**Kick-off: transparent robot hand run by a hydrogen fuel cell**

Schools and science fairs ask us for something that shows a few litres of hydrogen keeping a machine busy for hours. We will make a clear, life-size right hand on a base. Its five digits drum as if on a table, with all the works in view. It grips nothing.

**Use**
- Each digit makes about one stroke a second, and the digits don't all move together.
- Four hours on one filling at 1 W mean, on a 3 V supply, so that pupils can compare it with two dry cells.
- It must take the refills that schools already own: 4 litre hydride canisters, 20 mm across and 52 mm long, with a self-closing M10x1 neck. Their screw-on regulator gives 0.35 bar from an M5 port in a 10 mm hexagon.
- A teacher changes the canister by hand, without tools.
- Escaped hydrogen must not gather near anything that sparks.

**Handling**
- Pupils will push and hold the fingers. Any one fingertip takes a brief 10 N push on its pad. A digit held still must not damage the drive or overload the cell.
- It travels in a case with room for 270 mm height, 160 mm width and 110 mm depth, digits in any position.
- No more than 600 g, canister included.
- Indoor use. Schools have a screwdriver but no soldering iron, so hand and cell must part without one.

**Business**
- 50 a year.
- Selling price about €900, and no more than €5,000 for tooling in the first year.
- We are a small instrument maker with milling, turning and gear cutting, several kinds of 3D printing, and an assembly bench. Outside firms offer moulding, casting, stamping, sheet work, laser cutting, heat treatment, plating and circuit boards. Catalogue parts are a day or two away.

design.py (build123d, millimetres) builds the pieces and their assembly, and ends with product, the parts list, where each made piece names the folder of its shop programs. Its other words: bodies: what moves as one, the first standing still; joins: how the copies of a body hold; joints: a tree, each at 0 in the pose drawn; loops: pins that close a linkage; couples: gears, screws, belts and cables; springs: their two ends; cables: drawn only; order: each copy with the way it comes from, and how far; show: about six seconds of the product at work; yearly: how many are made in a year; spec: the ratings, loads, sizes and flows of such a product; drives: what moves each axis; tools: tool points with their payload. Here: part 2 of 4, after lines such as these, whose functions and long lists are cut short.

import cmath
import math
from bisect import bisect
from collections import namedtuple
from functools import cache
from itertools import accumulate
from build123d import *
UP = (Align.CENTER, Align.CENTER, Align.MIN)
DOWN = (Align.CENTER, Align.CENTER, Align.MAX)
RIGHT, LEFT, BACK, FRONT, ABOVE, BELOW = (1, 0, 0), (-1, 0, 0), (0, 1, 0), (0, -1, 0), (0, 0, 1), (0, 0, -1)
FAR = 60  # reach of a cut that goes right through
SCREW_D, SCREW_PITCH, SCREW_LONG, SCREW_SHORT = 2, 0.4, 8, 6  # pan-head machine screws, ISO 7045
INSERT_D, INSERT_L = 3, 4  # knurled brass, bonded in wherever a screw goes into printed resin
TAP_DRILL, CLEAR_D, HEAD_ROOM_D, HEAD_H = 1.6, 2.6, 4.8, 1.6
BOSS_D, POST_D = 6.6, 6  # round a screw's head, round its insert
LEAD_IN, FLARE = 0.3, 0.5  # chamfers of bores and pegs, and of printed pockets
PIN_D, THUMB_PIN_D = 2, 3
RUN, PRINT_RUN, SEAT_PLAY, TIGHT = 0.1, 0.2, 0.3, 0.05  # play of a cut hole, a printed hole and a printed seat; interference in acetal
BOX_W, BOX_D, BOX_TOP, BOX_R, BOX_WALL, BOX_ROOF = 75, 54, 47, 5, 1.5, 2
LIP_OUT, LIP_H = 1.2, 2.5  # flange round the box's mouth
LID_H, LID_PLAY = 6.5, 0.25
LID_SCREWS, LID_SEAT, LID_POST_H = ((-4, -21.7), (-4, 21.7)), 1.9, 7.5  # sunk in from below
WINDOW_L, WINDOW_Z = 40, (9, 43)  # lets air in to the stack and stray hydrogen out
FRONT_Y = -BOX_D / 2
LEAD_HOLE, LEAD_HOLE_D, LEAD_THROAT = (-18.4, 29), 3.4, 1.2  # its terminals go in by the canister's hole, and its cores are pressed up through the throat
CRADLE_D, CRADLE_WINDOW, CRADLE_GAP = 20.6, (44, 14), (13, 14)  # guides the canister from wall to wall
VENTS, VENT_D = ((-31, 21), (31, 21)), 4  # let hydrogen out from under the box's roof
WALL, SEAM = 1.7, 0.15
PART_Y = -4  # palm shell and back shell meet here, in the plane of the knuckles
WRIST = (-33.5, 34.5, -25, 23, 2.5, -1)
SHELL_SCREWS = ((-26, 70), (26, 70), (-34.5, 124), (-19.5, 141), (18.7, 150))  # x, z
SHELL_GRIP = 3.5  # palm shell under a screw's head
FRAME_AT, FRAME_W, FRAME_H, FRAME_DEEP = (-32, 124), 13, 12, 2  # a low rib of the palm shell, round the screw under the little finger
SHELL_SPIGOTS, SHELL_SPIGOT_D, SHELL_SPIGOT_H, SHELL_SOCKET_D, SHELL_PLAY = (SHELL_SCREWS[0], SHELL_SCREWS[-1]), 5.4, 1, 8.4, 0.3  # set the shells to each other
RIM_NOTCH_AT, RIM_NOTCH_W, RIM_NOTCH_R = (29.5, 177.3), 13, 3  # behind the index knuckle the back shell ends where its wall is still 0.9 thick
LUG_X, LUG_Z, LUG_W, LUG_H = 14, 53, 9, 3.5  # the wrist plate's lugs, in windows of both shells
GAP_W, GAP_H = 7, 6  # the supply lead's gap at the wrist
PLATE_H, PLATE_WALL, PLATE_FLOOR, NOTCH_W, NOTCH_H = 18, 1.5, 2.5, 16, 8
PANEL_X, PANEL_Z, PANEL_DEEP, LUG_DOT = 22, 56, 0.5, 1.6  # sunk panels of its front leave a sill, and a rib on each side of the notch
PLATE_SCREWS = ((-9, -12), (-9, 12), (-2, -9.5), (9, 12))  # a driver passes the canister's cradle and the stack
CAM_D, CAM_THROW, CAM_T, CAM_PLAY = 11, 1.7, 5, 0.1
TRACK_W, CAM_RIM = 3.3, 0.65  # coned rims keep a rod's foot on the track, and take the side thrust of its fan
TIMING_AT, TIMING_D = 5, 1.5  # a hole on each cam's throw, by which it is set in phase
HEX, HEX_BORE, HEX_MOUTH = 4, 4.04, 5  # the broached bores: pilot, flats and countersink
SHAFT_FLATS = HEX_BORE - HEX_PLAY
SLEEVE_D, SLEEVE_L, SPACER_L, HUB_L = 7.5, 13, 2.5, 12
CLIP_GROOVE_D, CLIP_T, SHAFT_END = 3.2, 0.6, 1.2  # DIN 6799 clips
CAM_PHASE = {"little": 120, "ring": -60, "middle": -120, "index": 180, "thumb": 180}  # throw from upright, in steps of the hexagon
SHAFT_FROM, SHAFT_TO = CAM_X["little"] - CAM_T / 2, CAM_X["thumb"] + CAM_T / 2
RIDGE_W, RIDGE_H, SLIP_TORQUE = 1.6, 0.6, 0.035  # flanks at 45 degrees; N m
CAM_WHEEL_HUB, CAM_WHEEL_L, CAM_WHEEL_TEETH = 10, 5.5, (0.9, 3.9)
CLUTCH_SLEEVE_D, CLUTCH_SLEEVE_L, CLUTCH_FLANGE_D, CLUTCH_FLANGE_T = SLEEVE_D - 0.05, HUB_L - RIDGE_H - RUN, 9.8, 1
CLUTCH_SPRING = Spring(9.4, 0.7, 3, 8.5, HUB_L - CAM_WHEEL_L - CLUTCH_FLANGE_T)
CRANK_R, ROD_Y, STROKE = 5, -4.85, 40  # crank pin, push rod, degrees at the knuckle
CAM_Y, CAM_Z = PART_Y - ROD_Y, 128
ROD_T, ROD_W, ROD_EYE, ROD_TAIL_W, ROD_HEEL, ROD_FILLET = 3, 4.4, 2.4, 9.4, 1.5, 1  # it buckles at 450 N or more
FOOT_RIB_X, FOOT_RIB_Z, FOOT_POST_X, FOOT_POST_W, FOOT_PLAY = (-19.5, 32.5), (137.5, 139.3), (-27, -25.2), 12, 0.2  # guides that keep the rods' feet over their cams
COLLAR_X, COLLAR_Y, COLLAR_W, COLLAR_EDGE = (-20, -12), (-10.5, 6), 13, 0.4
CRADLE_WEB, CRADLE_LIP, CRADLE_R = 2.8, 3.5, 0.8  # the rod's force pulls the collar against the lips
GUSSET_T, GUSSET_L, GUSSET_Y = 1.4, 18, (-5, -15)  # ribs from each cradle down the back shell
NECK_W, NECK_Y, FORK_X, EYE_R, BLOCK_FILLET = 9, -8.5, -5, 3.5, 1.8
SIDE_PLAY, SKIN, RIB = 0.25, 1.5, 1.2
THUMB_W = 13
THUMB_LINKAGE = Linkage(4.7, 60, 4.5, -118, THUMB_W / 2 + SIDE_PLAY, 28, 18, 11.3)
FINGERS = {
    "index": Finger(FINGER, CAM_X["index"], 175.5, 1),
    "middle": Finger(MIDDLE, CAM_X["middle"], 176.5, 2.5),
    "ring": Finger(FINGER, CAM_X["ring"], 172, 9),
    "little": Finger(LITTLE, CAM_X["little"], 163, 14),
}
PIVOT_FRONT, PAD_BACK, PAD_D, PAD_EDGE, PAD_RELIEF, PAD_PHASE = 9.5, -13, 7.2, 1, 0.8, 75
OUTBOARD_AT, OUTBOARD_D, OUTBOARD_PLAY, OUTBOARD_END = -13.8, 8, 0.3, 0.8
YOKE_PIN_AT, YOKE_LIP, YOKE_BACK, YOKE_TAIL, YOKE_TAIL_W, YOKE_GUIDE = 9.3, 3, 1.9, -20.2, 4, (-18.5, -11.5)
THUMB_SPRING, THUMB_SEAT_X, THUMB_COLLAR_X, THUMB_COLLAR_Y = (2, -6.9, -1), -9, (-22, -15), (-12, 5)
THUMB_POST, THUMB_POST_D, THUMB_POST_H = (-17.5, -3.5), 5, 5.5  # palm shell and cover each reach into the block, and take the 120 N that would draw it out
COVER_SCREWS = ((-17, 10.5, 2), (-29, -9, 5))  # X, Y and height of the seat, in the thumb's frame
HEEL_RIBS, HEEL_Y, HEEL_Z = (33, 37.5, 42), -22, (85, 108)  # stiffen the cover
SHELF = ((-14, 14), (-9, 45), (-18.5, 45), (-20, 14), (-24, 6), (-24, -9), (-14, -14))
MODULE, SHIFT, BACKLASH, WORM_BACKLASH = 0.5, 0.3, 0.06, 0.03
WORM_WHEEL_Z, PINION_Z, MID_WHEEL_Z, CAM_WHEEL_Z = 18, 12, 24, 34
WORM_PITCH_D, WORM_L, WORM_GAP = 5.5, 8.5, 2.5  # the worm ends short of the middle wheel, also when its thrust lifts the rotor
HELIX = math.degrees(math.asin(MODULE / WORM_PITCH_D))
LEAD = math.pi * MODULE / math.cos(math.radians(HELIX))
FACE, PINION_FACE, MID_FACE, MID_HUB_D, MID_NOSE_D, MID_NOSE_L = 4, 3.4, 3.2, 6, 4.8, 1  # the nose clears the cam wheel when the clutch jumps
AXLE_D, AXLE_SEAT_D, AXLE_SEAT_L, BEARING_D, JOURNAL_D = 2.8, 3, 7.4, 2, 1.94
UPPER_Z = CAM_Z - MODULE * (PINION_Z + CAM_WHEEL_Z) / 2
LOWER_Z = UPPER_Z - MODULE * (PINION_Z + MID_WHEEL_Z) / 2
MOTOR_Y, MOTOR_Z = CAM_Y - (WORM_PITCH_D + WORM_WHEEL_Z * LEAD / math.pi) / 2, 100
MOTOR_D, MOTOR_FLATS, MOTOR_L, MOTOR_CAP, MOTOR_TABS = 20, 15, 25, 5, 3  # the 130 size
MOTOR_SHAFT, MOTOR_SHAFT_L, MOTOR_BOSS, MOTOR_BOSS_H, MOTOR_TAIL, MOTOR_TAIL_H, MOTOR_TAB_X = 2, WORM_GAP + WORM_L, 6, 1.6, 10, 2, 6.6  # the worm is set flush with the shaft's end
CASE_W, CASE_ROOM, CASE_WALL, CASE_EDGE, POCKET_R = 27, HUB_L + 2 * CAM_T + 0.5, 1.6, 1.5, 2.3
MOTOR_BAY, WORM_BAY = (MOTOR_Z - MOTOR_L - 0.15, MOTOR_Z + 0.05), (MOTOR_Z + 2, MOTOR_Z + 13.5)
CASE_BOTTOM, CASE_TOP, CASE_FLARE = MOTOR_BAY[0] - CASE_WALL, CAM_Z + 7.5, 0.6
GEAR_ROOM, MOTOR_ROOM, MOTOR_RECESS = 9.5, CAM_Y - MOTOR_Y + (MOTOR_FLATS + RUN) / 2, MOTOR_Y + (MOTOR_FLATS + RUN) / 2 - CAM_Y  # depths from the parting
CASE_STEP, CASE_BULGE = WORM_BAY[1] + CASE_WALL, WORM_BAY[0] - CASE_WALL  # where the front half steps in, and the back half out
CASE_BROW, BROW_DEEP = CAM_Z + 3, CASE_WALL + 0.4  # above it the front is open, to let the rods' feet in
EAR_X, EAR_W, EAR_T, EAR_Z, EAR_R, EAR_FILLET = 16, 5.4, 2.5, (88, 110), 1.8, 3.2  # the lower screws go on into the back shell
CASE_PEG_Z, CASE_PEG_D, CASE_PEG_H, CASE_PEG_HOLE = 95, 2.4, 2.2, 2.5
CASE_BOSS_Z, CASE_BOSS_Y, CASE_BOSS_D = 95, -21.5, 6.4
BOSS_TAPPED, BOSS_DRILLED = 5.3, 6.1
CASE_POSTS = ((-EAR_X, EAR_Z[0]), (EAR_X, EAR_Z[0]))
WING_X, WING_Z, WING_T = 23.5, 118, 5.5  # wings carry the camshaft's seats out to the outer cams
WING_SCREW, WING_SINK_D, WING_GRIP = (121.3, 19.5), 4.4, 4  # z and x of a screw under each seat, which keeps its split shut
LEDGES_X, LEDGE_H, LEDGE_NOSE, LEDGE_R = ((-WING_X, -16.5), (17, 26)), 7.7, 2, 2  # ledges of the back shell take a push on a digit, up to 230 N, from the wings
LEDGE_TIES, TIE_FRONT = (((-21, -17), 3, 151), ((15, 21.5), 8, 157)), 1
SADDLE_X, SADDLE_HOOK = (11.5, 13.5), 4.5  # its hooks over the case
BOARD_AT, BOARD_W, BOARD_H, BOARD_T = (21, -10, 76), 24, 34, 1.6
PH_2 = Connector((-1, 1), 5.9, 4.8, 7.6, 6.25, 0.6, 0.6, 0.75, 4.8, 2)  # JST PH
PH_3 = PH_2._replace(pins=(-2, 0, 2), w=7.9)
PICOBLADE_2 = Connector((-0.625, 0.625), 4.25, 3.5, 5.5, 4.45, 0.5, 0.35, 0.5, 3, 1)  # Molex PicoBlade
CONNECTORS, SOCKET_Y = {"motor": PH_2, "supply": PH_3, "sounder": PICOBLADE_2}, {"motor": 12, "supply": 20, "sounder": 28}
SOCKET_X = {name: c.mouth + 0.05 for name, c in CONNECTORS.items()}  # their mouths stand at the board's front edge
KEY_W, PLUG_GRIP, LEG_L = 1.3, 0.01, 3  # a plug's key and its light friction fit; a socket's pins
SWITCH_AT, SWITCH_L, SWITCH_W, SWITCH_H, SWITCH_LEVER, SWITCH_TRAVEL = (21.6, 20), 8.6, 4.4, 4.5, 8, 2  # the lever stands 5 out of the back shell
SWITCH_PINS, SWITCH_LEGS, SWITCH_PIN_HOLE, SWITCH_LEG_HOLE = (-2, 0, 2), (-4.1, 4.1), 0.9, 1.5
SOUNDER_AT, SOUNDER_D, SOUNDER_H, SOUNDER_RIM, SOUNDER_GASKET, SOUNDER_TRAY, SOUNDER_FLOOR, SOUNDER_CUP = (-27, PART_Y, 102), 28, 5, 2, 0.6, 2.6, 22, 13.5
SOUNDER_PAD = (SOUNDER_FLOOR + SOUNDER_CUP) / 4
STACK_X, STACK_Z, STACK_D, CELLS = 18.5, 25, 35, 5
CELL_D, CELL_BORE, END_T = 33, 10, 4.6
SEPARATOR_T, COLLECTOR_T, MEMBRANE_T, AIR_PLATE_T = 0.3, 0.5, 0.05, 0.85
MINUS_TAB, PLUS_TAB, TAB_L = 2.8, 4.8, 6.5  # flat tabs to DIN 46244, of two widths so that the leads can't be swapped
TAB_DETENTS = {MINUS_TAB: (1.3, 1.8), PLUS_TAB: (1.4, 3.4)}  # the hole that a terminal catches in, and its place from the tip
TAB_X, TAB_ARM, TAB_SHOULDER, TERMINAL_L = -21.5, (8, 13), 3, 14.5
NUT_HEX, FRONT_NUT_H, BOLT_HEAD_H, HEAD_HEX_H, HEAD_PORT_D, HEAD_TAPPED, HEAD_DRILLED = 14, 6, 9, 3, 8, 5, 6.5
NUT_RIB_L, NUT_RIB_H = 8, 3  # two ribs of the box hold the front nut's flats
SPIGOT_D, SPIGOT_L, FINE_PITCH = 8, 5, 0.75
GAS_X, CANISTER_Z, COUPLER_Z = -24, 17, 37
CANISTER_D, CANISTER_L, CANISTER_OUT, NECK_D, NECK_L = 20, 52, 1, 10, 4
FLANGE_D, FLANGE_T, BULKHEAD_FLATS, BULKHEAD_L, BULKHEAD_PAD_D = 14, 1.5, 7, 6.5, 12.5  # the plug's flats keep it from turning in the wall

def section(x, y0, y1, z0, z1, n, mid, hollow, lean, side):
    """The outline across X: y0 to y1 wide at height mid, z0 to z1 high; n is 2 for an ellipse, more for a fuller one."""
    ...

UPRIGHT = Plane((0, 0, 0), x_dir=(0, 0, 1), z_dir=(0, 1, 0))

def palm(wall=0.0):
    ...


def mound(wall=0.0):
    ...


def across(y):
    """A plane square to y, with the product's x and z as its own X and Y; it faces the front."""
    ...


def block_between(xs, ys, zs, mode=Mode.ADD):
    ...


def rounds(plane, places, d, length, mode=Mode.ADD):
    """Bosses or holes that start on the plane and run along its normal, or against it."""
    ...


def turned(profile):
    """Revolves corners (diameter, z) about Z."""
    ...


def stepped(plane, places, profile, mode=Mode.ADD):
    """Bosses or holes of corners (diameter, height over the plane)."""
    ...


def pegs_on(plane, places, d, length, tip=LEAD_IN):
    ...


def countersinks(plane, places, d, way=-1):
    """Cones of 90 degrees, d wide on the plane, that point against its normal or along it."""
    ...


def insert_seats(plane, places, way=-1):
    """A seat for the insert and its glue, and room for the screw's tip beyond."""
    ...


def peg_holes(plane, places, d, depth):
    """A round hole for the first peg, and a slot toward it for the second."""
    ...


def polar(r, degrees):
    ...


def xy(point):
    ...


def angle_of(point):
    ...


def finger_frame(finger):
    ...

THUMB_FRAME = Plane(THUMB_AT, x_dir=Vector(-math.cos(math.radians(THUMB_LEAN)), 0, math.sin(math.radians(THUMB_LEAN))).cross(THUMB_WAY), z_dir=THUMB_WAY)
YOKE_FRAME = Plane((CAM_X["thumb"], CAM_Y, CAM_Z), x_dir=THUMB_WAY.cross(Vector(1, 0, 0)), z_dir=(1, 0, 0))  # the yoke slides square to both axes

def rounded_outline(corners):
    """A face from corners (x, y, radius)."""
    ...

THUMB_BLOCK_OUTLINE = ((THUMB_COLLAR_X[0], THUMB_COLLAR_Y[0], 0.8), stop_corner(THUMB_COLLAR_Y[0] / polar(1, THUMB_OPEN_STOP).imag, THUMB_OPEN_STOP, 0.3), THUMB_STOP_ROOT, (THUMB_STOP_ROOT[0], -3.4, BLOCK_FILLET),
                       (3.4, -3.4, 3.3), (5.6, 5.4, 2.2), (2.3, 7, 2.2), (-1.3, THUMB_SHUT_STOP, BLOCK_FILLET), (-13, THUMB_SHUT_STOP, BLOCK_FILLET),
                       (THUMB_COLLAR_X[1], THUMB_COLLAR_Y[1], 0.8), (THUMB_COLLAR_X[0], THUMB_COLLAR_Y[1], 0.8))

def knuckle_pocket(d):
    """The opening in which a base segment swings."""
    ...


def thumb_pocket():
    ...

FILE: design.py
def knuckle_cradle():
    """Two posts that take a knuckle block's collar. In the back shell a bridge ties their lips, and ribs lead their load down the wall."""
    low, high, half, front = COLLAR_X[0] - RUN, COLLAR_X[1] + RUN, COLLAR_W / 2 + RUN, COLLAR_Y[1] + PRINT_RUN
    with BuildPart() as cradle:
        block_between((low - RIB, high + CRADLE_LIP), (-FAR / 2, FAR / 2), (-half - CRADLE_WEB, half + CRADLE_WEB))
        with BuildSketch(Plane.XY.offset(half), Plane.XY.offset(-half - GUSSET_T)):
            Polygon((low, GUSSET_Y[0]), (low - GUSSET_L, GUSSET_Y[1]), (low - GUSSET_L, -FAR / 2), (low, -FAR / 2), align=None)
        extrude(amount=GUSSET_T)
        with BuildSketch(across(front)):
            add(rounded_outline([(low, -half, 0), (high, -half, CRADLE_R), (high, half, CRADLE_R), (low, half, 0)]))
        extrude(amount=front - COLLAR_Y[0], mode=Mode.SUBTRACT)
        with BuildSketch(Plane.XZ):  # flared where the shells part
            with Locations((sum(COLLAR_X) / 2, 0)):
                RectangleRounded(high - low + 2 * FLARE, 2 * (half + FLARE), CRADLE_R + FLARE)
        extrude(amount=2 * FLARE, both=True, taper=30, mode=Mode.SUBTRACT)
        block_between((-FAR, FAR), (COLLAR_Y[0], FAR), (-NECK_W / 2 - RUN, NECK_W / 2 + RUN), Mode.SUBTRACT)
        block_between((-FAR, high - RIB), (-FAR, FAR), (-NECK_W / 2 - RUN, NECK_W / 2 + RUN), Mode.SUBTRACT)
        block_between((-FAR, FAR), (front + RIB, FAR), (-half - RIB / 2, half + RIB / 2), Mode.SUBTRACT)
    return cradle.part


def foot_slot(finger):
    half, floor = ROD_T / 2 + FOOT_PLAY + CAM_THROW * math.tan(math.radians(finger.fan)), 2 * ROD_Y
    with BuildPart() as slot:
        with BuildSketch(Plane.YZ):
            Polygon((0, half + FLARE), (-2 * FLARE, half), (floor, half), (floor, -half), (-2 * FLARE, -half), (0, -half - FLARE), align=None)
        extrude(amount=FAR, dir=LEFT)
    return slot.part


def foot_guides():
    """A rib across the palm, and a post for the little finger. Each rod lies in a slot of the back shell, which the palm shell shuts."""
    with BuildPart() as post:
        block_between(FOOT_POST_X, (-FAR / 2, FAR / 2), (-FOOT_POST_W / 2, FOOT_POST_W / 2))
    with BuildPart() as guides:
        block_between(FOOT_RIB_X, (-FAR / 2, FAR / 2), FOOT_RIB_Z)
        add(finger_frame(FINGERS["little"]) * post.part)
        for finger in FINGERS.values():
            add(finger_frame(finger) * foot_slot(finger), mode=Mode.SUBTRACT)
    return guides.part


def sounder_cradle():
    x, y, z = SOUNDER_AT
    rim = SOUNDER_GASKET + 0.5
    with BuildPart() as cradle:
        block_between((x - SEAT_PLAY - RIB, x + rim + RIB), (-FAR / 2, FAR / 2), (z - 6, z + 6))
        rounds(Plane.YZ.offset(x - SEAT_PLAY), [(y, z)], SOUNDER_D + SEAT_PLAY, rim + SEAT_PLAY, Mode.SUBTRACT)
        rounds(Plane.YZ.offset(x - FAR / 2), [(y, z)], SOUNDER_D - 3, FAR, Mode.SUBTRACT)
    return cradle.part


def board_slots():
    (x, y, z), play = BOARD_AT, SEAT_PLAY / 2
    with BuildPart() as slots:
        for ys, zs in (((y + BOARD_W - 1.5, FAR / 2), (z - RIB, z + 4)), ((y + BOARD_W - 1.5, FAR / 2), (z + BOARD_H - 4, z + BOARD_H + RIB)), ((-FAR / 2, y + 1.5), (z - RIB, z + 4))):
            block_between((x - RIB, x + BOARD_T + RIB), ys, zs)
        block_between((x - play, x + BOARD_T + play), (y - SEAT_PLAY, y + BOARD_W), (z, z + BOARD_H + SEAT_PLAY), Mode.SUBTRACT)
    return slots.part


def case_saddles():
    """The drive case's wings stand on two ledges, whose ribs run up to the knuckles' cradles; two hooks keep its top down."""
    back, behind, hook, ears = CAM_Y + GEAR_ROOM + CASE_WALL, CAM_Y + WING_T + LEDGE_R, CASE_TOP + SEAT_PLAY, EAR_X + EAR_W / 2 + FLARE
    with BuildPart() as saddles:
        with BuildSketch(Plane.YZ.offset(SADDLE_X[0])):
            Polygon((FAR / 2, CAM_Z), (FAR / 2, FOOT_RIB_Z[1]), (back - SADDLE_HOOK, FOOT_RIB_Z[1]), (back - SADDLE_HOOK, hook), (back, hook), (back, CAM_Z), align=None)
        extrude(amount=SADDLE_X[1] - SADDLE_X[0], dir=RIGHT)
        mirror(about=Plane.YZ)
        for x0, x1 in LEDGES_X:
            with BuildSketch(Plane.YZ.offset(x0)):
                add(rounded_outline([(FAR / 2, WING_Z - LEDGE_H, 0), (FAR / 2, FOOT_RIB_Z[1], 0), (behind, FOOT_RIB_Z[1], 0), (behind, WING_Z, LEDGE_R), (CAM_Y + FLARE, WING_Z, 0), (CAM_Y, WING_Z - FLARE, 0),
                                     (CAM_Y, WING_Z - LEDGE_NOSE, 0), (CAM_Y + WING_T, WING_Z - LEDGE_H, 0)]))
            extrude(amount=x1 - x0, dir=RIGHT)
        for (x0, x1), front, top in LEDGE_TIES:
            with BuildSketch(Plane.YZ.offset(x0)):
                Polygon((FAR / 2, FOOT_RIB_Z[1]), (FAR / 2, top), (TIE_FRONT, top), (front, FOOT_RIB_Z[1]), align=None)
            extrude(amount=x1 - x0, dir=RIGHT)
        block_between((-ears, ears), (-FAR, CAM_Y + WING_T + FLARE), (CASE_BOTTOM, EAR_Z[1] + EAR_W / 2 + FLARE), Mode.SUBTRACT)  # room for the case's ears
    return saddles.part


def yoke_guide():
    play = SEAT_PLAY / 2
    with BuildPart() as guide:
        block_between(YOKE_GUIDE, (-FAR / 2, YOKE_LIP + play + WALL), (-ROD_T / 2 - play - WALL, ROD_T / 2 + play + WALL))
        block_between(YOKE_GUIDE, (YOKE_LIP - YOKE_TAIL_W - play, YOKE_LIP + play), (-ROD_T / 2 - play, ROD_T / 2 + play), Mode.SUBTRACT)
    return guide.part


def thumb_side(z0, z1):
    """All that lies between two planes square to the thumb's pins."""
    return THUMB_FRAME * Solid.make_box(4 * FAR, 4 * FAR, z1 - z0, Plane((-2 * FAR, -2 * FAR, z0)))


@cache
def hull():
    """Palm shell and back shell as one, with the ribs and bosses that they share."""
    with BuildPart() as ribs:
        for finger in FINGERS.values():
            add(finger_frame(finger) * knuckle_cradle())
        block_between((-WING_X, FAR), (-FAR, FAR), (WING_Z, FOOT_RIB_Z[0]), Mode.SUBTRACT)  # their ribs end above the drive
        add(foot_guides())
        add(sounder_cradle())
        add(board_slots())
        add(YOKE_FRAME * yoke_guide())
        rounds(across(PART_Y), SHELL_SCREWS, BOSS_D, FAR)
        rounds(across(PART_Y), SHELL_SPIGOTS, SHELL_SOCKET_D, 2 * SHELL_SPIGOT_H)
        rounds(across(PART_Y), SHELL_SCREWS, POST_D, -FAR)
        rounds(across(CASE_BOSS_Y), [(0, CASE_BOSS_Z)], BOSS_D + 1, FAR)
        rounds(across(CAM_Y + EAR_T), CASE_POSTS, POST_D, -FAR)
        add(case_saddles())
        add(palm(WALL / 2), mode=Mode.INTERSECT)
    with BuildPart() as shell:
        add(palm())
        add(mound() & thumb_side(-FAR, 0))
        add(palm(WALL), mode=Mode.SUBTRACT)
        add(mound(WALL), mode=Mode.SUBTRACT)
        add(ribs.part)
        for finger in FINGERS.values():
            add(finger_frame(finger) * knuckle_pocket(finger.digit), mode=Mode.SUBTRACT)
        add(thumb_pocket(), mode=Mode.SUBTRACT)
        with BuildSketch(across(0)):
            with Locations((-LUG_X, LUG_Z + SEAT_PLAY / 2), (LUG_X, LUG_Z + SEAT_PLAY / 2)):  # the lugs bear on the sills
                Rectangle(LUG_W + 2 * SEAT_PLAY, LUG_H + SEAT_PLAY)
        extrude(amount=FAR, both=True, mode=Mode.SUBTRACT)
    return shell.part


def thumb_cradle(side):
    """The frame and the post that take the thumb block's collar, behind (-1) or in front of (1) its middle."""
    (x0, x1), (y0, y1), root = THUMB_COLLAR_X, THUMB_COLLAR_Y, side * THUMB_W / 2 + PRINT_RUN * (side > 0)
    with BuildPart() as cradle:
        block_between((x0 - RIB - RUN, x1 + 1), (y0 - RIB - RUN, y1 + RIB + RUN), (-THUMB_W / 2 - RIB, 0) if side < 0 else (SEAM, FAR / 2))
        with BuildSketch():
            add(rounded_outline(THUMB_BLOCK_OUTLINE))
            offset(amount=RUN)
        extrude(amount=abs(root), both=True, mode=Mode.SUBTRACT)
        if side > 0:
            block_between((x0 + 1, FAR), (y0 + 1.5, y1 - 1.5), (0, FAR), Mode.SUBTRACT)
            rounds(Plane.XY.offset(root), [THUMB_POST], THUMB_POST_D + 2.6, FAR / 2 - root)
        pegs_on(Plane.XY.offset(root), [THUMB_POST], THUMB_POST_D, -side * THUMB_POST_H, 2 * FLARE)
    return cradle.part


def post_top(place):
    return PART_Y - SHELL_SPIGOT_H * (place in SHELL_SPIGOTS)


def outboard_boss():
    """For the far end of the thumb's pivot pin; a flat clears the thumb's cam."""
    with BuildPart() as boss:
        rounds(THUMB_FRAME.offset(OUTBOARD_AT), [(0, 0)], OUTBOARD_D, -FAR / 4)
        split(bisect_by=Plane.YZ.offset(SHAFT_TO + FLARE))
    return boss.part


def make_back_shell():
    x, y, z = SOUNDER_AT
    pivot_hole, pivot_end = THUMB_PIN_D + OUTBOARD_PLAY, PIVOT_FRONT - THUMB_LINKAGE.knuckle_pin - OUTBOARD_END
    with BuildPart() as shell:
        add(hull())
        split(bisect_by=across(PART_Y), keep=Keep.BOTTOM)
        with BuildSketch(across(PART_Y)):
            with Locations(RIM_NOTCH_AT):
                RectangleRounded(RIM_NOTCH_W, FAR, RIM_NOTCH_R, align=(Align.CENTER, Align.MIN))
        extrude(amount=-FAR, mode=Mode.SUBTRACT)
        add(outboard_boss() & palm(WALL / 2))
        add(outboard_boss() & mound(WALL / 2))
        stepped(THUMB_FRAME, [(0, 0)], [(pivot_hole + 2 * FLARE, OUTBOARD_AT), (pivot_hole, OUTBOARD_AT - FLARE), (pivot_hole, pivot_end)], Mode.SUBTRACT)
        pegs_on(across(PART_Y), SHELL_SPIGOTS, SHELL_SPIGOT_D, SHELL_SPIGOT_H)
        for place in SHELL_SCREWS:
            insert_seats(across(post_top(place)), [place])
        insert_seats(across(CAM_Y + EAR_T), CASE_POSTS)
        for width, length, depth in ((SWITCH_W + 1, SWITCH_L + 1, SWITCH_H / 2 + SEAT_PLAY), (2.6, SWITCH_TRAVEL + 3.2, FAR)):  # room for the switch, and slot for its lever
            with BuildSketch(across(BOARD_AT[1] + SWITCH_AT[0])):
                with Locations((BOARD_AT[0] + BOARD_T + SWITCH_W / 2, BOARD_AT[2] + SWITCH_AT[1])):
                    RectangleRounded(width, length, 0.5)
            extrude(amount=-depth, mode=Mode.SUBTRACT)
        rounds(Plane.YZ.offset(x - 3), [(y + 4 + 3.5 * i, z + 3.5 * j) for i in range(3) for j in (-1, 0, 1)], 2, -FAR, Mode.SUBTRACT)  # sound holes
    return shell.part


def make_palm_shell():
    (inner_x, _, _), (outer_x, outer_y, _) = COVER_SCREWS
    web_z = (-THUMB_W / 2, 0)
    with BuildPart() as shelf:  # carries the thumb block and the cover's screws
        with BuildSketch(Plane.XY.offset(-THUMB_W / 2)):
            Polygon(*SHELF, align=None)
        extrude(amount=-WALL, dir=(0, 0, 1))
        add(thumb_cradle(-1))
        for x in (THUMB_COLLAR_X[0] - WALL, THUMB_COLLAR_X[1] - WALL):  # webs out to the wall
            block_between((x, x + WALL), (-FAR / 2, THUMB_COLLAR_Y[0] - RUN), web_z)
        block_between((inner_x - WALL / 2, inner_x + WALL / 2), (THUMB_COLLAR_Y[1] + RIB, FAR), web_z)  # a rib along the shelf, through the inner post
        block_between((outer_x - RIB / 2, outer_x + RIB / 2), (-FAR / 2, outer_y), web_z)  # two webs hold the outer post to the wall and to the cradle
        block_between((outer_x, THUMB_COLLAR_X[0] - RIB), (outer_y - RIB / 2, outer_y + RIB / 2), web_z)
        for x, y, seat in COVER_SCREWS:
            rounds(Plane.XY.offset(seat), [(x, y)], POST_D, -seat - THUMB_W / 2)
            insert_seats(Plane.XY.offset(seat), [(x, y)])
    with BuildPart() as frame:
        with BuildSketch(across(PART_Y)):
            with Locations(FRAME_AT):
                Rectangle(FRAME_W, FRAME_H)
                Rectangle(FRAME_W - 2 * RIB, FRAME_H - 2 * RIB, mode=Mode.SUBTRACT)
        extrude(amount=FAR)
        add(palm(WALL / 2), mode=Mode.INTERSECT)
        add(Pos(0, FRAME_DEEP) * palm(WALL), mode=Mode.SUBTRACT)
    with BuildPart() as shell:
        add(hull())
        add(frame.part)
        add((THUMB_FRAME * shelf.part) & mound(WALL / 2))
        split(bisect_by=across(PART_Y), keep=Keep.TOP)
        peg_holes(across(PART_Y), SHELL_SPIGOTS, SHELL_SPIGOT_D + SHELL_PLAY, SHELL_SPIGOT_H)
        for y, places, grip in ((PART_Y, SHELL_SCREWS, SHELL_GRIP), (CASE_BOSS_Y, [(0, CASE_BOSS_Z)], SKIN)):
            rounds(across(y), places, CLEAR_D, FAR, Mode.SUBTRACT)
            rounds(across(y - grip), places, HEAD_ROOM_D, FAR, Mode.SUBTRACT)
        block_between((-GAP_W / 2, GAP_W / 2), (-FAR, -15), (0, BOX_TOP + GAP_H), Mode.SUBTRACT)
    return shell.part


def make_thumb_cover():
    with BuildPart() as posts:
        add(thumb_cradle(1))
        for x, y, seat in COVER_SCREWS:
            rounds(Plane.XY.offset(seat), [(x, y)], BOSS_D, FAR)
    with BuildPart() as room:
        add(mound(WALL))
        for x in HEEL_RIBS:
            block_between((x - RIB / 2, x + RIB / 2), (-FAR, HEEL_Y), HEEL_Z, Mode.SUBTRACT)
    with BuildPart() as cover:
        add(mound() & thumb_side(SEAM, FAR))
        add(room.part, mode=Mode.SUBTRACT)
        add(palm(-SEAM), mode=Mode.SUBTRACT)
        add((THUMB_FRAME * posts.part) & mound(WALL / 2))
        add(thumb_pocket(), mode=Mode.SUBTRACT)
        for x, y, seat in COVER_SCREWS:
            rounds(THUMB_FRAME.offset(seat), [(x, y)], CLEAR_D, FAR, Mode.SUBTRACT)
            rounds(THUMB_FRAME.offset(seat + SKIN), [(x, y)], HEAD_ROOM_D, FAR, Mode.SUBTRACT)
    return cover.part


def wrist_outline(inset):
    x0, x1, y0, y1, n, mid = WRIST
    return Face(UPRIGHT * section(BOX_TOP, x0 + inset, x1 - inset, y0 + inset, y1 - inset, n, mid, 0, 0, False))


def make_wrist_plate():
    """A tub that the shells close round; it is screwed to the box."""
    floor = BOX_TOP + PLATE_FLOOR
    with BuildPart() as lugs:
        extrude(wrist_outline(0.2), amount=PLATE_H, dir=(0, 0, 1))
        with BuildSketch(across(0)):
            with Locations((-LUG_X, LUG_Z), (LUG_X, LUG_Z)):
                Rectangle(LUG_W, LUG_H)
        extrude(amount=FAR, both=True, mode=Mode.INTERSECT)
    with BuildPart() as panels:
        for side in (1, -1):
            block_between((side * (NOTCH_W / 2 + RIB), side * PANEL_X), (-FAR, 0), (PANEL_Z, BOX_TOP + PLATE_H))
        extrude(wrist_outline(WALL + 0.25 + PANEL_DEEP), amount=PLATE_H, dir=(0, 0, 1), mode=Mode.SUBTRACT)
    with BuildPart() as plate:
        extrude(wrist_outline(WALL + 0.25), amount=PLATE_H, dir=(0, 0, 1))
        add(panels.part, mode=Mode.SUBTRACT)
        add(lugs.part)
        rounds(across(WRIST[2] + WALL), [(side * (LUG_X - LUG_W / 4), LUG_Z) for side in (1, -1)], LUG_DOT, FAR, Mode.SUBTRACT)
        extrude(wrist_outline(WALL + 0.25 + PLATE_WALL).moved(Pos(0, 0, PLATE_FLOOR)), amount=PLATE_H, dir=(0, 0, 1), mode=Mode.SUBTRACT)
        rounds(Plane.XY.offset(floor), PLATE_SCREWS, POST_D, SCREW_SHORT)
        insert_seats(Plane.XY.offset(BOX_TOP), PLATE_SCREWS, 1)
        block_between((-GAP_W / 2, GAP_W / 2), (-FAR, -15), (0, BOX_TOP + GAP_H), Mode.SUBTRACT)
        block_between((-NOTCH_W / 2, NOTCH_W / 2), (-FAR, -15), (BOX_TOP + PLATE_H - NOTCH_H, 2 * FAR), Mode.SUBTRACT)
    return plate.part


def canister_cradle():
    """A tube from wall to wall, with windows through which the air warms the hydride, and a gap for the supply lead."""
    front = FRONT_Y + BOX_WALL
    with BuildPart() as cradle:
        rounds(across(front), [(GAS_X, CANISTER_Z)], CRADLE_D + 2 * RIB, 2 * front)
        with BuildSketch(Plane.YZ):
            with Locations((0, CANISTER_Z)):
                SlotOverall(*CRADLE_WINDOW)
        extrude(amount=-FAR, mode=Mode.SUBTRACT)
        block_between((GAS_X - CRADLE_GAP[0] / 2, GAS_X + CRADLE_GAP[0] / 2), (front, front + CRADLE_GAP[1]), (CANISTER_Z, FAR), Mode.SUBTRACT)
    return cradle.part


def bulkhead_outline(play=0.0):
    with BuildSketch() as outline:
        Circle((SPIGOT_D + play) / 2)
        Rectangle(BULKHEAD_FLATS + play, FAR, mode=Mode.INTERSECT)
    return outline.sketch


def make_base_box():
    front, flat, post = FRONT_Y + BOX_WALL, (NUT_HEX + SEAT_PLAY) / 2, LID_SEAT + SKIN
    with BuildPart() as box:
        with BuildSketch(Plane.XY.offset(BOX_WALL)):
            RectangleRounded(BOX_W, BOX_D, BOX_R)
        extrude(amount=BOX_TOP - BOX_WALL)
        fillet(box.edges().group_by(Axis.Z)[-1], 1.8)
        with BuildSketch(Plane.XY.offset(BOX_WALL)):
            RectangleRounded(BOX_W + 2 * LIP_OUT, BOX_D + 2 * LIP_OUT, BOX_R + LIP_OUT)
        extrude(amount=LIP_H)
        with BuildSketch():
            RectangleRounded(BOX_W - 2 * BOX_WALL, BOX_D - 2 * BOX_WALL, BOX_R - BOX_WALL)
        extrude(amount=BOX_TOP - BOX_ROOF, mode=Mode.SUBTRACT)
        with BuildSketch(Plane.YZ):
            with Locations((0, sum(WINDOW_Z) / 2)):
                RectangleRounded(WINDOW_L, WINDOW_Z[1] - WINDOW_Z[0], 1.5)
        extrude(amount=FAR, mode=Mode.SUBTRACT)
        add(canister_cradle())
        stepped(across(FRONT_Y), [(GAS_X, CANISTER_Z)], [(CRADLE_D + 2 * FLARE, 0), (CRADLE_D, -FLARE), (CRADLE_D, CANISTER_OUT - CANISTER_L - FLARE)], Mode.SUBTRACT)
        rounds(across(front), [(GAS_X, COUPLER_Z)], BULKHEAD_PAD_D, -BOX_WALL)
        extrude(across(FRONT_Y) * Pos(GAS_X, COUPLER_Z) * bulkhead_outline(SEAT_PLAY), amount=-2 * BOX_WALL, mode=Mode.SUBTRACT)
        with BuildSketch(Plane((STACK_X, front, STACK_Z))):  # ribs for the front nut
            Polygon((flat, 0), (flat + WALL, 0), (flat + WALL, NUT_RIB_H), (flat + FLARE, NUT_RIB_H), (flat, NUT_RIB_H - FLARE), align=None)
            mirror(about=Plane.YZ)
        extrude(amount=NUT_RIB_L / 2, both=True)
        with BuildSketch(across(FRONT_Y)):
            with Locations((STACK_X, STACK_Z)):
                Circle((SPIGOT_D + SEAT_PLAY) / 2)
            with Locations(LEAD_HOLE):
                Circle(LEAD_HOLE_D / 2)
                Rectangle(LEAD_HOLE_D, LEAD_THROAT, rotation=angle_of(complex(GAS_X, CANISTER_Z) - complex(*LEAD_HOLE)), align=(Align.MIN, Align.CENTER))
        extrude(amount=-BOX_WALL, mode=Mode.SUBTRACT)
        rounds(Plane.XY.offset(post), LID_SCREWS, POST_D, LID_POST_H)
        for x, y in LID_SCREWS:
            block_between((x - POST_D / 2, x + POST_D / 2), (y, math.copysign(front, y)), (post, post + LID_POST_H))
        insert_seats(Plane.XY.offset(post), LID_SCREWS, 1)
        rounds(Plane.XY.offset(BOX_TOP), PLATE_SCREWS, CLEAR_D, -BOX_ROOF, Mode.SUBTRACT)
        rounds(Plane.XY.offset(BOX_TOP), VENTS, VENT_D, -BOX_ROOF, Mode.SUBTRACT)
    return box.part

def make_base_lid():
    """Closes the box from below, and is its foot."""
    out = LIP_OUT + LID_PLAY
    with BuildPart() as lid:
        with BuildSketch():
            RectangleRounded(BOX_W + 2 * (out + BOX_WALL), BOX_D + 2 * (out + BOX_WALL), BOX_R + out + BOX_WALL)
        extrude(amount=LID_H)
        fillet(lid.edges().group_by(Axis.Z)[0], 1)
        with BuildSketch(Plane.XY.offset(BOX_WALL)):
            RectangleRounded(BOX_W + 2 * out, BOX_D + 2 * out, BOX_R + out)
        extrude(amount=LID_H, mode=Mode.SUBTRACT)
        rounds(Plane.XY, LID_SCREWS, BOSS_D + 0.4, LID_SEAT + SKIN)
        stepped(Plane.XY, LID_SCREWS, [(HEAD_ROOM_D, 0), (HEAD_ROOM_D, LID_SEAT), (CLEAR_D, LID_SEAT), (CLEAR_D, LID_H)], Mode.SUBTRACT)
    return lid.part


# ---------------------------------------------------------------- Drive
def gear_outline(teeth, shift, module=MODULE, backlash=BACKLASH):
    """Involute teeth of 20 degrees, the first one on X."""
    pitch, pressure = module * teeth / 2, math.radians(20)
    base, tip, root = pitch * math.cos(pressure), pitch + MODULE * (1 + shift), pitch - MODULE * (1.25 - shift)

    def involute(r):
        a = math.acos(min(base / r, 1))
        return math.tan(a) - a

    half = (module * math.pi / 2 + 2 * shift * MODULE * math.tan(pressure) - backlash) / (2 * pitch) + involute(pitch)
    low = max(base, root + 0.1)
    flank = [(r, math.degrees(half - involute(r))) for r in (low, (low + tip) / 2, tip)]
    step, foot = 360 / teeth, flank[0][1] + 0.5
    with BuildSketch() as outline:
        with BuildLine():
            for at in (k * step for k in range(teeth)):
                Line(xy(polar(root, at - foot)), xy(polar(low, at - flank[0][1])))
                ThreePointArc([xy(polar(r, at - a)) for r, a in flank])
                Line(xy(polar(tip, at - flank[2][1])), xy(polar(tip, at + flank[2][1])))
                ThreePointArc([xy(polar(r, at + a)) for r, a in flank])
                Line(xy(polar(low, at + flank[0][1])), xy(polar(root, at + foot)))
                Line(xy(polar(root, at + foot)), xy(polar(root, at + step - foot)))
        make_face()
    return outline.sketch


def tip_d(teeth, shift):
    return MODULE * (teeth + 2 + 2 * shift)


def hexagon(flats, z0, z1, mode=Mode.ADD):
    with BuildSketch(Plane.XY.offset(z0)) as outline:
        RegularPolygon(flats / 2, 6, major_radius=False)
    extrude(outline.sketch, amount=z1 - z0, mode=mode)


def bore(d, z0, z1):
    rounds(Plane.XY.offset(z0), [(0, 0)], d, z1 - z0, Mode.SUBTRACT)


def mouths(d, z0=None, z1=None):
    """Lead-ins at the lower and the upper end of a bore on Z."""
    for z, way in ((z0, 1), (z1, -1)):
        if z is not None:
            countersinks(Plane.XY.offset(z), [(0, 0)], d, way)


def drilled(d, z0, z1):
    """A blind hole from z0 to z1, with the drill's point beyond."""
    point = math.copysign(d / 2 / math.tan(math.radians(59)), z1 - z0)
    with BuildPart() as hole:
        turned([(0, z0), (d, z0), (d, z1), (0, z1 + point)])
    add(hole.part, mode=Mode.SUBTRACT)


WORM_D, WORM_ROOT_D = WORM_PITCH_D + 2 * MODULE, WORM_PITCH_D - 2.5 * MODULE
WORM_GROOVE, WORM_BORE = 0.36, MOTOR_SHAFT + 0.02  # width at the root; it slides on the shaft, and retaining compound holds 250 N mm against the motor's 1.5


def make_worm():  # one start, right-handed
    flank = math.tan(math.radians(20)) * (WORM_D + 0.2 - WORM_ROOT_D) / 2
    with BuildPart() as groove:
        with BuildLine() as path:
            Helix(LEAD, LEAD, WORM_PITCH_D / 2)
        with BuildSketch(Plane.XZ):
            Polygon(*[(d / 2, way * w) for d, w, way in ((WORM_ROOT_D, WORM_GROOVE / 2, -1), (WORM_D + 0.2, WORM_GROOVE / 2 + flank, -1), (WORM_D + 0.2, WORM_GROOVE / 2 + flank, 1), (WORM_ROOT_D, WORM_GROOVE / 2, 1))], align=None)
        sweep(path=path.line, is_frenet=True)
    with BuildPart() as worm:
        Cylinder(WORM_D / 2, WORM_L, align=UP, rotation=(0, 0, 70))
        for k in range(-1, math.ceil(WORM_L / LEAD) + 1):
            add(Pos(0, 0, k * LEAD) * groove.part, mode=Mode.SUBTRACT)
        bore(WORM_BORE, 0, WORM_L)
        mouths(MOTOR_SHAFT + 2 * LEAD_IN, z0=0)
    return worm.part


def make_worm_wheel():
    twist = math.degrees(FACE * math.tan(math.radians(HELIX)) / (WORM_WHEEL_Z * LEAD / math.pi / 2))
    outline = gear_outline(WORM_WHEEL_Z, 0, LEAD / math.pi, WORM_BACKLASH).face().moved(Location((0, 0, -FACE / 2), (0, 0, -twist / 2)))
    with BuildPart() as wheel:
        add(Solid.extrude_linear_with_rotation(outline, (0, 0, -FACE / 2), (0, 0, FACE), twist))
        bore(AXLE_SEAT_D, -FACE, FACE)
        mouths(AXLE_SEAT_D + 2 * LEAD_IN, -FACE / 2, FACE / 2)
    return wheel.part


AXLE_SHOULDER, JOURNAL_L = CASE_ROOM / 2 - 0.2, 2.1
PINION_SPAN = (FACE / 2, FACE / 2 + PINION_FACE)


def pinion_shaft_profile(pinion_d):
    end, seat = AXLE_SHOULDER + JOURNAL_L, AXLE_SEAT_D + 0.08
    seat_from = PINION_SPAN[0] - AXLE_SEAT_L
    return [(JOURNAL_D - 0.4, -end), (JOURNAL_D, -end + 0.2), (JOURNAL_D, -AXLE_SHOULDER), (AXLE_D, -AXLE_SHOULDER), (AXLE_D, seat_from - 0.4), (seat, seat_from), (seat, PINION_SPAN[0]), (pinion_d, PINION_SPAN[0]),
            (pinion_d, PINION_SPAN[1]), (AXLE_D, PINION_SPAN[1]), (AXLE_D, AXLE_SHOULDER), (JOURNAL_D, AXLE_SHOULDER), (JOURNAL_D, end - 0.2), (JOURNAL_D - 0.4, end)]


def make_pinion_shaft():  # the wheel's seat is knurled
    profile = pinion_shaft_profile(4)
    with BuildPart() as shaft:
        turned([(0, profile[0][1]), *profile, (0, profile[-1][1])])
        extrude(Plane.XY.offset(PINION_SPAN[0]) * gear_outline(PINION_Z, SHIFT), amount=PINION_FACE, dir=(0, 0, 1))
    return shaft.part


def make_middle_wheel():
    with BuildPart() as wheel:
        extrude(gear_outline(MID_WHEEL_Z, -SHIFT), amount=MID_FACE, dir=(0, 0, 1))
        Cylinder(MID_HUB_D / 2, AXLE_SEAT_L - MID_NOSE_L, align=UP)
        Cylinder(MID_NOSE_D / 2, AXLE_SEAT_L, align=UP)
        bore(AXLE_SEAT_D, 0, AXLE_SEAT_L)
        mouths(AXLE_SEAT_D + 2 * LEAD_IN, z1=AXLE_SEAT_L)
    return wheel.part


GROOVE_ANGLE = CAM_PHASE["ring"] + 90  # the clutch's ridge lies square to its cam's throw


def make_cam_wheel():  # it turns and slides on the clutch sleeve
    with BuildPart() as wheel:
        extrude(Plane.XY.offset(CAM_WHEEL_TEETH[0]) * gear_outline(CAM_WHEEL_Z, -SHIFT), amount=CAM_WHEEL_TEETH[1] - CAM_WHEEL_TEETH[0], dir=(0, 0, 1))
        Cylinder(CAM_WHEEL_HUB / 2, CAM_WHEEL_L, align=UP)
        bore(SLEEVE_D, 0, CAM_WHEEL_L)
        with BuildSketch(Plane.YZ.rotated((0, 0, GROOVE_ANGLE))):
            Polygon((-RIDGE_W / 2, 0), (RIDGE_W / 2, 0), (0, RIDGE_W / 2), align=None)
        extrude(amount=CAM_WHEEL_HUB, both=True, mode=Mode.SUBTRACT)
    return wheel.part


RIM_D = CAM_D + 2 * CAM_RIM


def cam_profile(top):
    half = TRACK_W / 2
    return [(RIM_D, -CAM_T / 2), (RIM_D, -half - CAM_RIM), (CAM_D, -half), (CAM_D, half), (RIM_D, half + CAM_RIM), (RIM_D, top)]


def make_cam():
    with BuildPart() as cam:
        stepped(Plane.XY, [(CAM_THROW, 0)], cam_profile(CAM_T / 2))
        hexagon(HEX_BORE, -CAM_T, CAM_T, Mode.SUBTRACT)
        mouths(HEX_MOUTH, -CAM_T / 2, CAM_T / 2)
        rounds(Plane.XY.offset(-CAM_T), [(TIMING_AT, 0)], TIMING_D, FAR, Mode.SUBTRACT)
    return cam.part


def make_clutch_cam():  # the ring finger's cam, with the clutch's ridge on its face
    face, crest = CAM_T / 2, RIDGE_W / 2 - RIDGE_H
    with BuildPart() as cam:
        stepped(Plane.XY, [(CAM_THROW, 0)], cam_profile(face + RIDGE_H))
        with BuildSketch(Plane.XZ):
            Polygon((RIDGE_W / 2, face), (CAM_D, face), (CAM_D, face + RIDGE_H), (crest, face + RIDGE_H), align=None)
            mirror(about=Plane.YZ)
        extrude(amount=CAM_D, both=True, mode=Mode.SUBTRACT)
        hexagon(HEX_BORE, -CAM_T, CAM_T, Mode.SUBTRACT)
        mouths(HEX_MOUTH, z0=-face)
        rounds(Plane.XY.offset(-CAM_T), [(TIMING_AT, 0)], TIMING_D, FAR, Mode.SUBTRACT)
    return cam.part


CLUTCH_SLEEVE = ((CLUTCH_FLANGE_D, 0), (CLUTCH_FLANGE_D, CLUTCH_FLANGE_T), (CLUTCH_SLEEVE_D, CLUTCH_FLANGE_T), (CLUTCH_SLEEVE_D, CLUTCH_SLEEVE_L - FLARE), (CLUTCH_SLEEVE_D - 2 * FLARE, CLUTCH_SLEEVE_L))


def make_clutch_sleeve():  # carries the cam wheel, and seats its spring
    with BuildPart() as bush:
        stepped(Plane.XY, [(0, 0)], CLUTCH_SLEEVE)
        hexagon(HEX_BORE, 0, CLUTCH_SLEEVE_L, Mode.SUBTRACT)
        mouths(HEX_MOUTH, z1=CLUTCH_SLEEVE_L)
    return bush.part


def make_clutch_spring():  # the room that its coils take
    return ring(CLUTCH_SPRING.d, CLUTCH_SPRING.d - 2 * CLUTCH_SPRING.wire, CLUTCH_SPRING.fitted)


def sleeve(length):
    with BuildPart() as bush:
        Cylinder(SLEEVE_D / 2, length, align=UP)
        chamfer(bush.edges().filter_by(GeomType.CIRCLE), LEAD_IN)
        hexagon(HEX_BORE, 0, length, Mode.SUBTRACT)
        mouths(HEX_MOUTH, 0, length)
    return bush.part


def make_journal_sleeve():
    return sleeve(SLEEVE_L)


def make_cam_spacer():
    return sleeve(SPACER_L)


CLIP_GROOVE_W = CLIP_T + 0.1
SHAFT_TIP = CLIP_GROOVE_W + SHAFT_END


def make_camshaft():
    def end(z, way):
        return [(2 * HEX, z), (CLIP_GROOVE_D, z), (CLIP_GROOVE_D, z + way * CLIP_GROOVE_W), (HEX - 0.1, z + way * CLIP_GROOVE_W), (HEX - 0.1, z + way * (SHAFT_TIP - 0.3)), (HEX - 0.7, z + way * SHAFT_TIP), (0, z + way * SHAFT_TIP)]

    with BuildPart() as shaft:
        turned(end(SHAFT_FROM, -1)[::-1] + end(SHAFT_TO, 1))
        hexagon(SHAFT_FLATS, SHAFT_FROM - SHAFT_TIP, SHAFT_TO + SHAFT_TIP, Mode.INTERSECT)
    return shaft.part


def make_shaft_clip():
    with BuildPart() as clip:
        with BuildSketch():
            Circle(3.5)
            Circle(CLIP_GROOVE_D / 2, mode=Mode.SUBTRACT)
            Polygon((0, -1.35), (1.2, -1.35), (4, -2), (4, 2), (1.2, 1.35), (0, 1.35), align=None, mode=Mode.SUBTRACT)
        extrude(amount=CLIP_T)
    return clip.part


def can_outline(less=0.0):
    with BuildSketch() as outline:
        Circle((MOTOR_D - less) / 2)
        Rectangle(MOTOR_D + 1, MOTOR_FLATS - less, mode=Mode.INTERSECT)
    return outline.sketch


def make_motor():
    with BuildPart() as motor:
        extrude(can_outline(), amount=MOTOR_CAP - MOTOR_L)
        fillet(motor.faces().sort_by(Axis.Z)[-1].edges(), 0.9)
        extrude(can_outline(1), amount=-MOTOR_L)
        Cylinder(MOTOR_BOSS / 2, MOTOR_BOSS_H, align=UP)
        Cylinder(MOTOR_SHAFT / 2 + 0.02, 2 * MOTOR_BOSS_H + 2, mode=Mode.SUBTRACT)
        rounds(Plane.XY.offset(-MOTOR_L), [(0, 0)], MOTOR_TAIL, -MOTOR_TAIL_H)
        with Locations((-MOTOR_TAB_X, 0, -MOTOR_L), (MOTOR_TAB_X, 0, -MOTOR_L)):
            Box(0.4, 2, MOTOR_TABS, align=DOWN)  # terminals
    return motor.part


def make_motor_shaft():
    with BuildPart() as shaft:
        rounds(Plane.XY.offset(MOTOR_SHAFT_L), [(0, 0)], MOTOR_SHAFT, -MOTOR_SHAFT_L - 2.5)
        chamfer(shaft.edges().group_by(Axis.Z)[-1], 0.2)
    return shaft.part


# The case's outlines lie in the plane of the three shafts, where it parts: X runs up the palm, Y across it
PARTING = UPRIGHT.offset(CAM_Y)
CASE_PEGS = ((CASE_PEG_Z, -EAR_X), (CASE_PEG_Z, EAR_X))
LOWER_EARS, UPPER_EARS, WING_SCREWS = ([(z, -x), (z, x)] for z, x in ((EAR_Z[0], EAR_X), (EAR_Z[1], EAR_X), WING_SCREW))
MOTOR_NOTCHES = (((MOTOR_BAY[1], WORM_BAY[0]), MOTOR_BOSS + 1, CAM_Y - MOTOR_Y + MOTOR_BOSS / 2 + 0.5),  # span, width and depth for its nose
                 ((CASE_BOTTOM, MOTOR_BAY[0]), 2 * MOTOR_TAB_X + 3, CAM_Y - MOTOR_Y + MOTOR_TAIL / 2 + 0.5))  # and for its tail and terminals


def mirrored(corners):
    return rounded_outline([*corners, *((x, -y, r) for x, y, r in corners[::-1])])


def bay(span, width, radius):
    return mirrored([(x, width / 2, radius) for x in span])


def case_outline():
    side, ear, low, high = CASE_W / 2, EAR_X + EAR_W / 2, EAR_Z[0] - EAR_W / 2, EAR_Z[1] + EAR_W / 2
    return mirrored([(CASE_BOTTOM, side, CASE_EDGE), (low, side, EAR_FILLET), (low, ear, EAR_R), (high, ear, EAR_R), (high, side, POCKET_R),
                     (WING_Z, side, POCKET_R), (WING_Z, WING_X, FLARE), (CASE_TOP, WING_X, CASE_EDGE)])


def gear_room():
    """Open and flared at the top, for the push rods."""
    side = CASE_ROOM / 2
    return mirrored([(WORM_BAY[0], side, POCKET_R), (CAM_Z + 4, side, 0), (CASE_TOP, side + CASE_FLARE, 0), (CASE_TOP + 5, side + CASE_FLARE, POCKET_R)])


def motor_bay():
    """Its ends are widened to clear the can's corners."""
    with BuildSketch() as outline:
        with Locations((sum(MOTOR_BAY) / 2, 0)):
            Rectangle(MOTOR_BAY[1] - MOTOR_BAY[0] - 2 * POCKET_R, MOTOR_D + RUN)
        with Locations((MOTOR_BAY[0] + POCKET_R, 0), (MOTOR_BAY[1] - POCKET_R, 0)):
            SlotOverall(CASE_ROOM, 2 * POCKET_R, rotation=90)
    return outline.sketch


def sink(outline, depth, mode=Mode.SUBTRACT):
    """From the parting, toward the back, or toward the front if the depth is negative."""
    extrude(PARTING * outline, amount=depth, dir=BACK, mode=mode)


def bearing_seats():
    with BuildPart() as seats:
        rounds(Plane.YZ.offset(-WING_X), [(CAM_Y, CAM_Z)], SLEEVE_D + RUN, 2 * WING_X)
        rounds(Plane.YZ.offset(-WING_X), [(CAM_Y, UPPER_Z)], BEARING_D, 2 * WING_X)
        rounds(Plane.YZ.offset(-CASE_W / 2), [(CAM_Y, LOWER_Z)], BEARING_D, CASE_W)
        with Locations((-CASE_W / 2, CAM_Y, LOWER_Z), (CASE_W / 2, CAM_Y, LOWER_Z)):  # the lowest ends round, inside the ears
            Sphere(BEARING_D / 2, rotation=(0, 90, 0))
    return seats.part


def make_drive_case_front():
    front = CAM_Y - MOTOR_ROOM - CASE_WALL
    with BuildPart() as case:
        sink(bay((CASE_BOTTOM, CASE_TOP), CASE_W, CASE_EDGE), front - CAM_Y, Mode.ADD)
        block_between((-FAR, FAR), (-FAR, CAM_Y - GEAR_ROOM - CASE_WALL), (CASE_STEP, CASE_TOP), Mode.SUBTRACT)
        block_between((-FAR, FAR), (-FAR, CAM_Y - GEAR_ROOM - CASE_WALL + BROW_DEEP), (CASE_BROW, CASE_TOP), Mode.SUBTRACT)
        sink(case_outline(), -EAR_T, Mode.ADD)
        sink(case_outline() & bay((WING_Z - POCKET_R, CASE_TOP + 1), FAR, 0), -WING_T, Mode.ADD)
        rounds(across(front), [(0, CASE_BOSS_Z)], CASE_BOSS_D, front - CASE_BOSS_Y)
        for d, depth in ((TAP_DRILL, BOSS_DRILLED), (SCREW_D, BOSS_TAPPED)):
            rounds(across(CASE_BOSS_Y), [(0, CASE_BOSS_Z)], d, -depth, Mode.SUBTRACT)
        sink(gear_room(), -GEAR_ROOM)
        sink(bay(WORM_BAY, CASE_ROOM, POCKET_R), -MOTOR_ROOM)
        sink(motor_bay(), -MOTOR_ROOM)
        for span, width, depth in MOTOR_NOTCHES:
            sink(bay(span, width, 0), -depth)
        add(bearing_seats(), mode=Mode.SUBTRACT)
        rounds(PARTING, LOWER_EARS + UPPER_EARS + WING_SCREWS, CLEAR_D, -WING_T, Mode.SUBTRACT)
        rounds(PARTING.offset(-WING_GRIP), WING_SCREWS, WING_SINK_D, -FAR, Mode.SUBTRACT)
        pegs_on(PARTING, CASE_PEGS, CASE_PEG_D, CASE_PEG_H, FLARE)
    return case.part


def make_drive_case_back():
    with BuildPart() as case:
        sink(case_outline(), GEAR_ROOM + CASE_WALL, Mode.ADD)
        block_between((-FAR, FAR), (CAM_Y + EAR_T, FAR), (CASE_BOTTOM, CASE_BULGE), Mode.SUBTRACT)
        for side in (1, -1):
            block_between((side * CASE_W / 2, side * FAR), (CAM_Y + WING_T, FAR), (CASE_BOTTOM, CASE_TOP), Mode.SUBTRACT)
        sink(gear_room(), GEAR_ROOM)
        sink(motor_bay(), MOTOR_RECESS)
        add(bearing_seats(), mode=Mode.SUBTRACT)
        rounds(PARTING, LOWER_EARS, CLEAR_D, EAR_T, Mode.SUBTRACT)
        rounds(PARTING, UPPER_EARS + WING_SCREWS, SCREW_D, WING_T, Mode.SUBTRACT)
        peg_holes(PARTING, CASE_PEGS, CASE_PEG_HOLE, EAR_T)
    return case.part


@cache
def pan_screw(length):
    with BuildPart() as screw:
        turned([(0, -length), (1.5, -length), (SCREW_D, 0.24 - length), (SCREW_D, 0), (4, 0), (4, 0.72), (2.4, HEAD_H), (0, HEAD_H)])
        with BuildSketch(Plane.XY.offset(HEAD_H)):  # cross recess
            Rectangle(2, 0.5)
            Rectangle(0.5, 2)
        extrude(amount=-1, mode=Mode.SUBTRACT)
    return screw.part


def make_insert():
    with BuildPart() as insert:
        Cylinder(INSERT_D / 2, INSERT_L, align=DOWN)
        bore(SCREW_D, -INSERT_L, 0)
    return insert.part


# ---------------------------------------------------------------- Electrics
def board_holes():
    """Places and sizes of the holes that the sockets and the switch stand in."""
    x, y = SWITCH_AT
    return ([((SOCKET_X[name], SOCKET_Y[name] + at), c.hole) for name, c in CONNECTORS.items() for at in c.pins]
            + [((x, y + at), SWITCH_PIN_HOLE) for at in SWITCH_PINS] + [((x, y + at), SWITCH_LEG_HOLE) for at in SWITCH_LEGS])


def make_circuit_board():
    with BuildPart() as board:
        Box(BOARD_W, BOARD_H, BOARD_T, align=Align.MIN)
        for place, d in board_holes():
            rounds(Plane.XY, [place], d, BOARD_T, Mode.SUBTRACT)
    return board.part


def board_socket(c):
    """It opens toward -X, with a slot for the plug's key."""
    inside, half = (-c.mouth, c.plug_in - c.mouth), c.w / 2 - c.wall
    with BuildPart() as socket:
        block_between((-c.mouth, c.length - c.mouth), (-c.w / 2, c.w / 2), (0, c.h))
        block_between(inside, (-half, half), (c.wall, c.h - c.wall), Mode.SUBTRACT)
        block_between(inside, (-(KEY_W + RUN) / 2, (KEY_W + RUN) / 2), (c.h / 2, c.h), Mode.SUBTRACT)
        rounds(Plane.XY, [(0, at) for at in c.pins], c.pin, -LEG_L)
    return socket.part


def lead_plug(c):
    inside, wall = (-c.mouth, c.plug_in - c.mouth), c.wall - PLUG_GRIP
    with BuildPart() as plug:
        block_between(inside, (wall - c.w / 2, c.w / 2 - wall), (wall, c.h - wall))
        block_between(inside, (-KEY_W / 2, KEY_W / 2), (c.h / 2, c.h - RUN))  # key
        block_between((-c.mouth - c.plug_out, -c.mouth), ((RUN - c.w) / 2, (c.w - RUN) / 2), (c.wall / 2, c.h))
    return plug.part


def make_socket():
    return board_socket(PH_2)


def make_plug():
    return lead_plug(PH_2)


def make_three_pole_socket():
    return board_socket(PH_3)


def make_three_pole_plug():
    return lead_plug(PH_3)


def make_small_socket():
    return board_socket(PICOBLADE_2)


def make_small_plug():
    return lead_plug(PICOBLADE_2)


def make_switch():
    with BuildPart() as switch:
        block_between((-SWITCH_H / 2, SWITCH_H / 2), (-SWITCH_L / 2, SWITCH_L / 2), (0, SWITCH_W))
        with Locations((SWITCH_H / 2, 0, SWITCH_W / 2)):
            Box(2, 2 + SWITCH_TRAVEL, 1.7, mode=Mode.SUBTRACT)
        with Locations(*[(0, y, 0) for y in SWITCH_PINS]):
            Box(0.4, 0.6, 3, align=DOWN)
        with Locations(*[(0, y, 0) for y in SWITCH_LEGS]):
            Box(1.1, 0.3, 3, align=DOWN)
    return switch.part


def make_switch_lever():
    with BuildPart() as lever:
        with Locations((SWITCH_H / 2 - 0.95, SWITCH_TRAVEL / 2, SWITCH_W / 2)):
            Box(SWITCH_LEVER + 0.95, 2, 1.5, align=(Align.MIN, Align.CENTER, Align.CENTER))
    return lever.part


def make_sounder():
    lip, g = SOUNDER_D - 2 * SOUNDER_RIM, -SOUNDER_GASKET
    with BuildPart() as sounder:
        turned([(0, -1.2), (7, -2), (lip - 1.6, g), (lip, g), (lip, 0), (SOUNDER_D, 0), (SOUNDER_D, g - 0.5), (lip - 0.6, g - 0.5), (SOUNDER_FLOOR + 0.8, -SOUNDER_TRAY - 0.5),
                (SOUNDER_CUP, -SOUNDER_TRAY - 0.5), (SOUNDER_CUP, -SOUNDER_H + 0.5), (SOUNDER_CUP - 1, -SOUNDER_H), (0, -SOUNDER_H)])
        with Locations((0, -SOUNDER_PAD, -SOUNDER_TRAY - 0.5)):
            Box(5, 3.4, 0.8, align=DOWN)  # solder pads
    return sounder.part


# ---------------------------------------------------------------- Fuel cell stack
def ring(outside, inside, thickness):
    with BuildPart() as piece:
        Cylinder(outside / 2, thickness, align=UP)
        bore(inside, 0, thickness)
    return piece.part


def make_separator():  # stands out past the cells as a cooling fin
    return ring(STACK_D, CELL_BORE, SEPARATOR_T)


def collector(tab):
    """An arm carries the tab clear of the cells; it points down, to the box's mouth."""
    (low, high), tip, left, right = TAB_ARM, TAB_ARM[0] - TAB_L, TAB_X - tab / 2, TAB_X + tab / 2
    detent_d, detent_at = TAB_DETENTS[tab]
    with BuildPart() as plate:
        with BuildSketch():
            Circle(STACK_D / 2)
            add(rounded_outline([(0, high, 0), (TAB_X - TAB_SHOULDER, high, 2), (TAB_X - TAB_SHOULDER, low, 0), (left, low, 0), (left, tip, 0.7), (right, tip, 0.7), (right, low, 0), (0, low, 0)]))
            Circle(CELL_BORE / 2, mode=Mode.SUBTRACT)
            with Locations((TAB_X, tip + detent_at)):
                Circle(detent_d / 2, mode=Mode.SUBTRACT)
        extrude(amount=COLLECTOR_T)
    return plate.part


def make_minus_collector():
    return collector(MINUS_TAB)


def make_plus_collector():
    return collector(PLUS_TAB)


def terminal(tab):  # drawn without the dimple that catches in the tab's hole
    """A push-on receptacle: its rolled sides grip the tab, which comes in along -Y, and the lead is crimped in its barrel."""
    with BuildPart() as clip:
        block_between((-tab / 2 - 0.4, tab / 2 + 0.4), (0, -TAB_L), (-0.3, COLLECTOR_T + 0.8))
        block_between((-tab / 2, tab / 2), (0, -TAB_L), (0.01, COLLECTOR_T - 0.01), Mode.SUBTRACT)
        block_between((-0.4, 0.4), (0, -TAB_L), (COLLECTOR_T / 2, FAR), Mode.SUBTRACT)
        block_between((-1, 1), (-TAB_L, -TAB_L - 3), (-0.3, 0.01))
        rounds(across(-TERMINAL_L), [(0, 0.7)], 2.2, TAB_L + 2 - TERMINAL_L)
    return clip.part


def make_minus_terminal():
    return terminal(MINUS_TAB)


def make_plus_terminal():
    return terminal(PLUS_TAB)
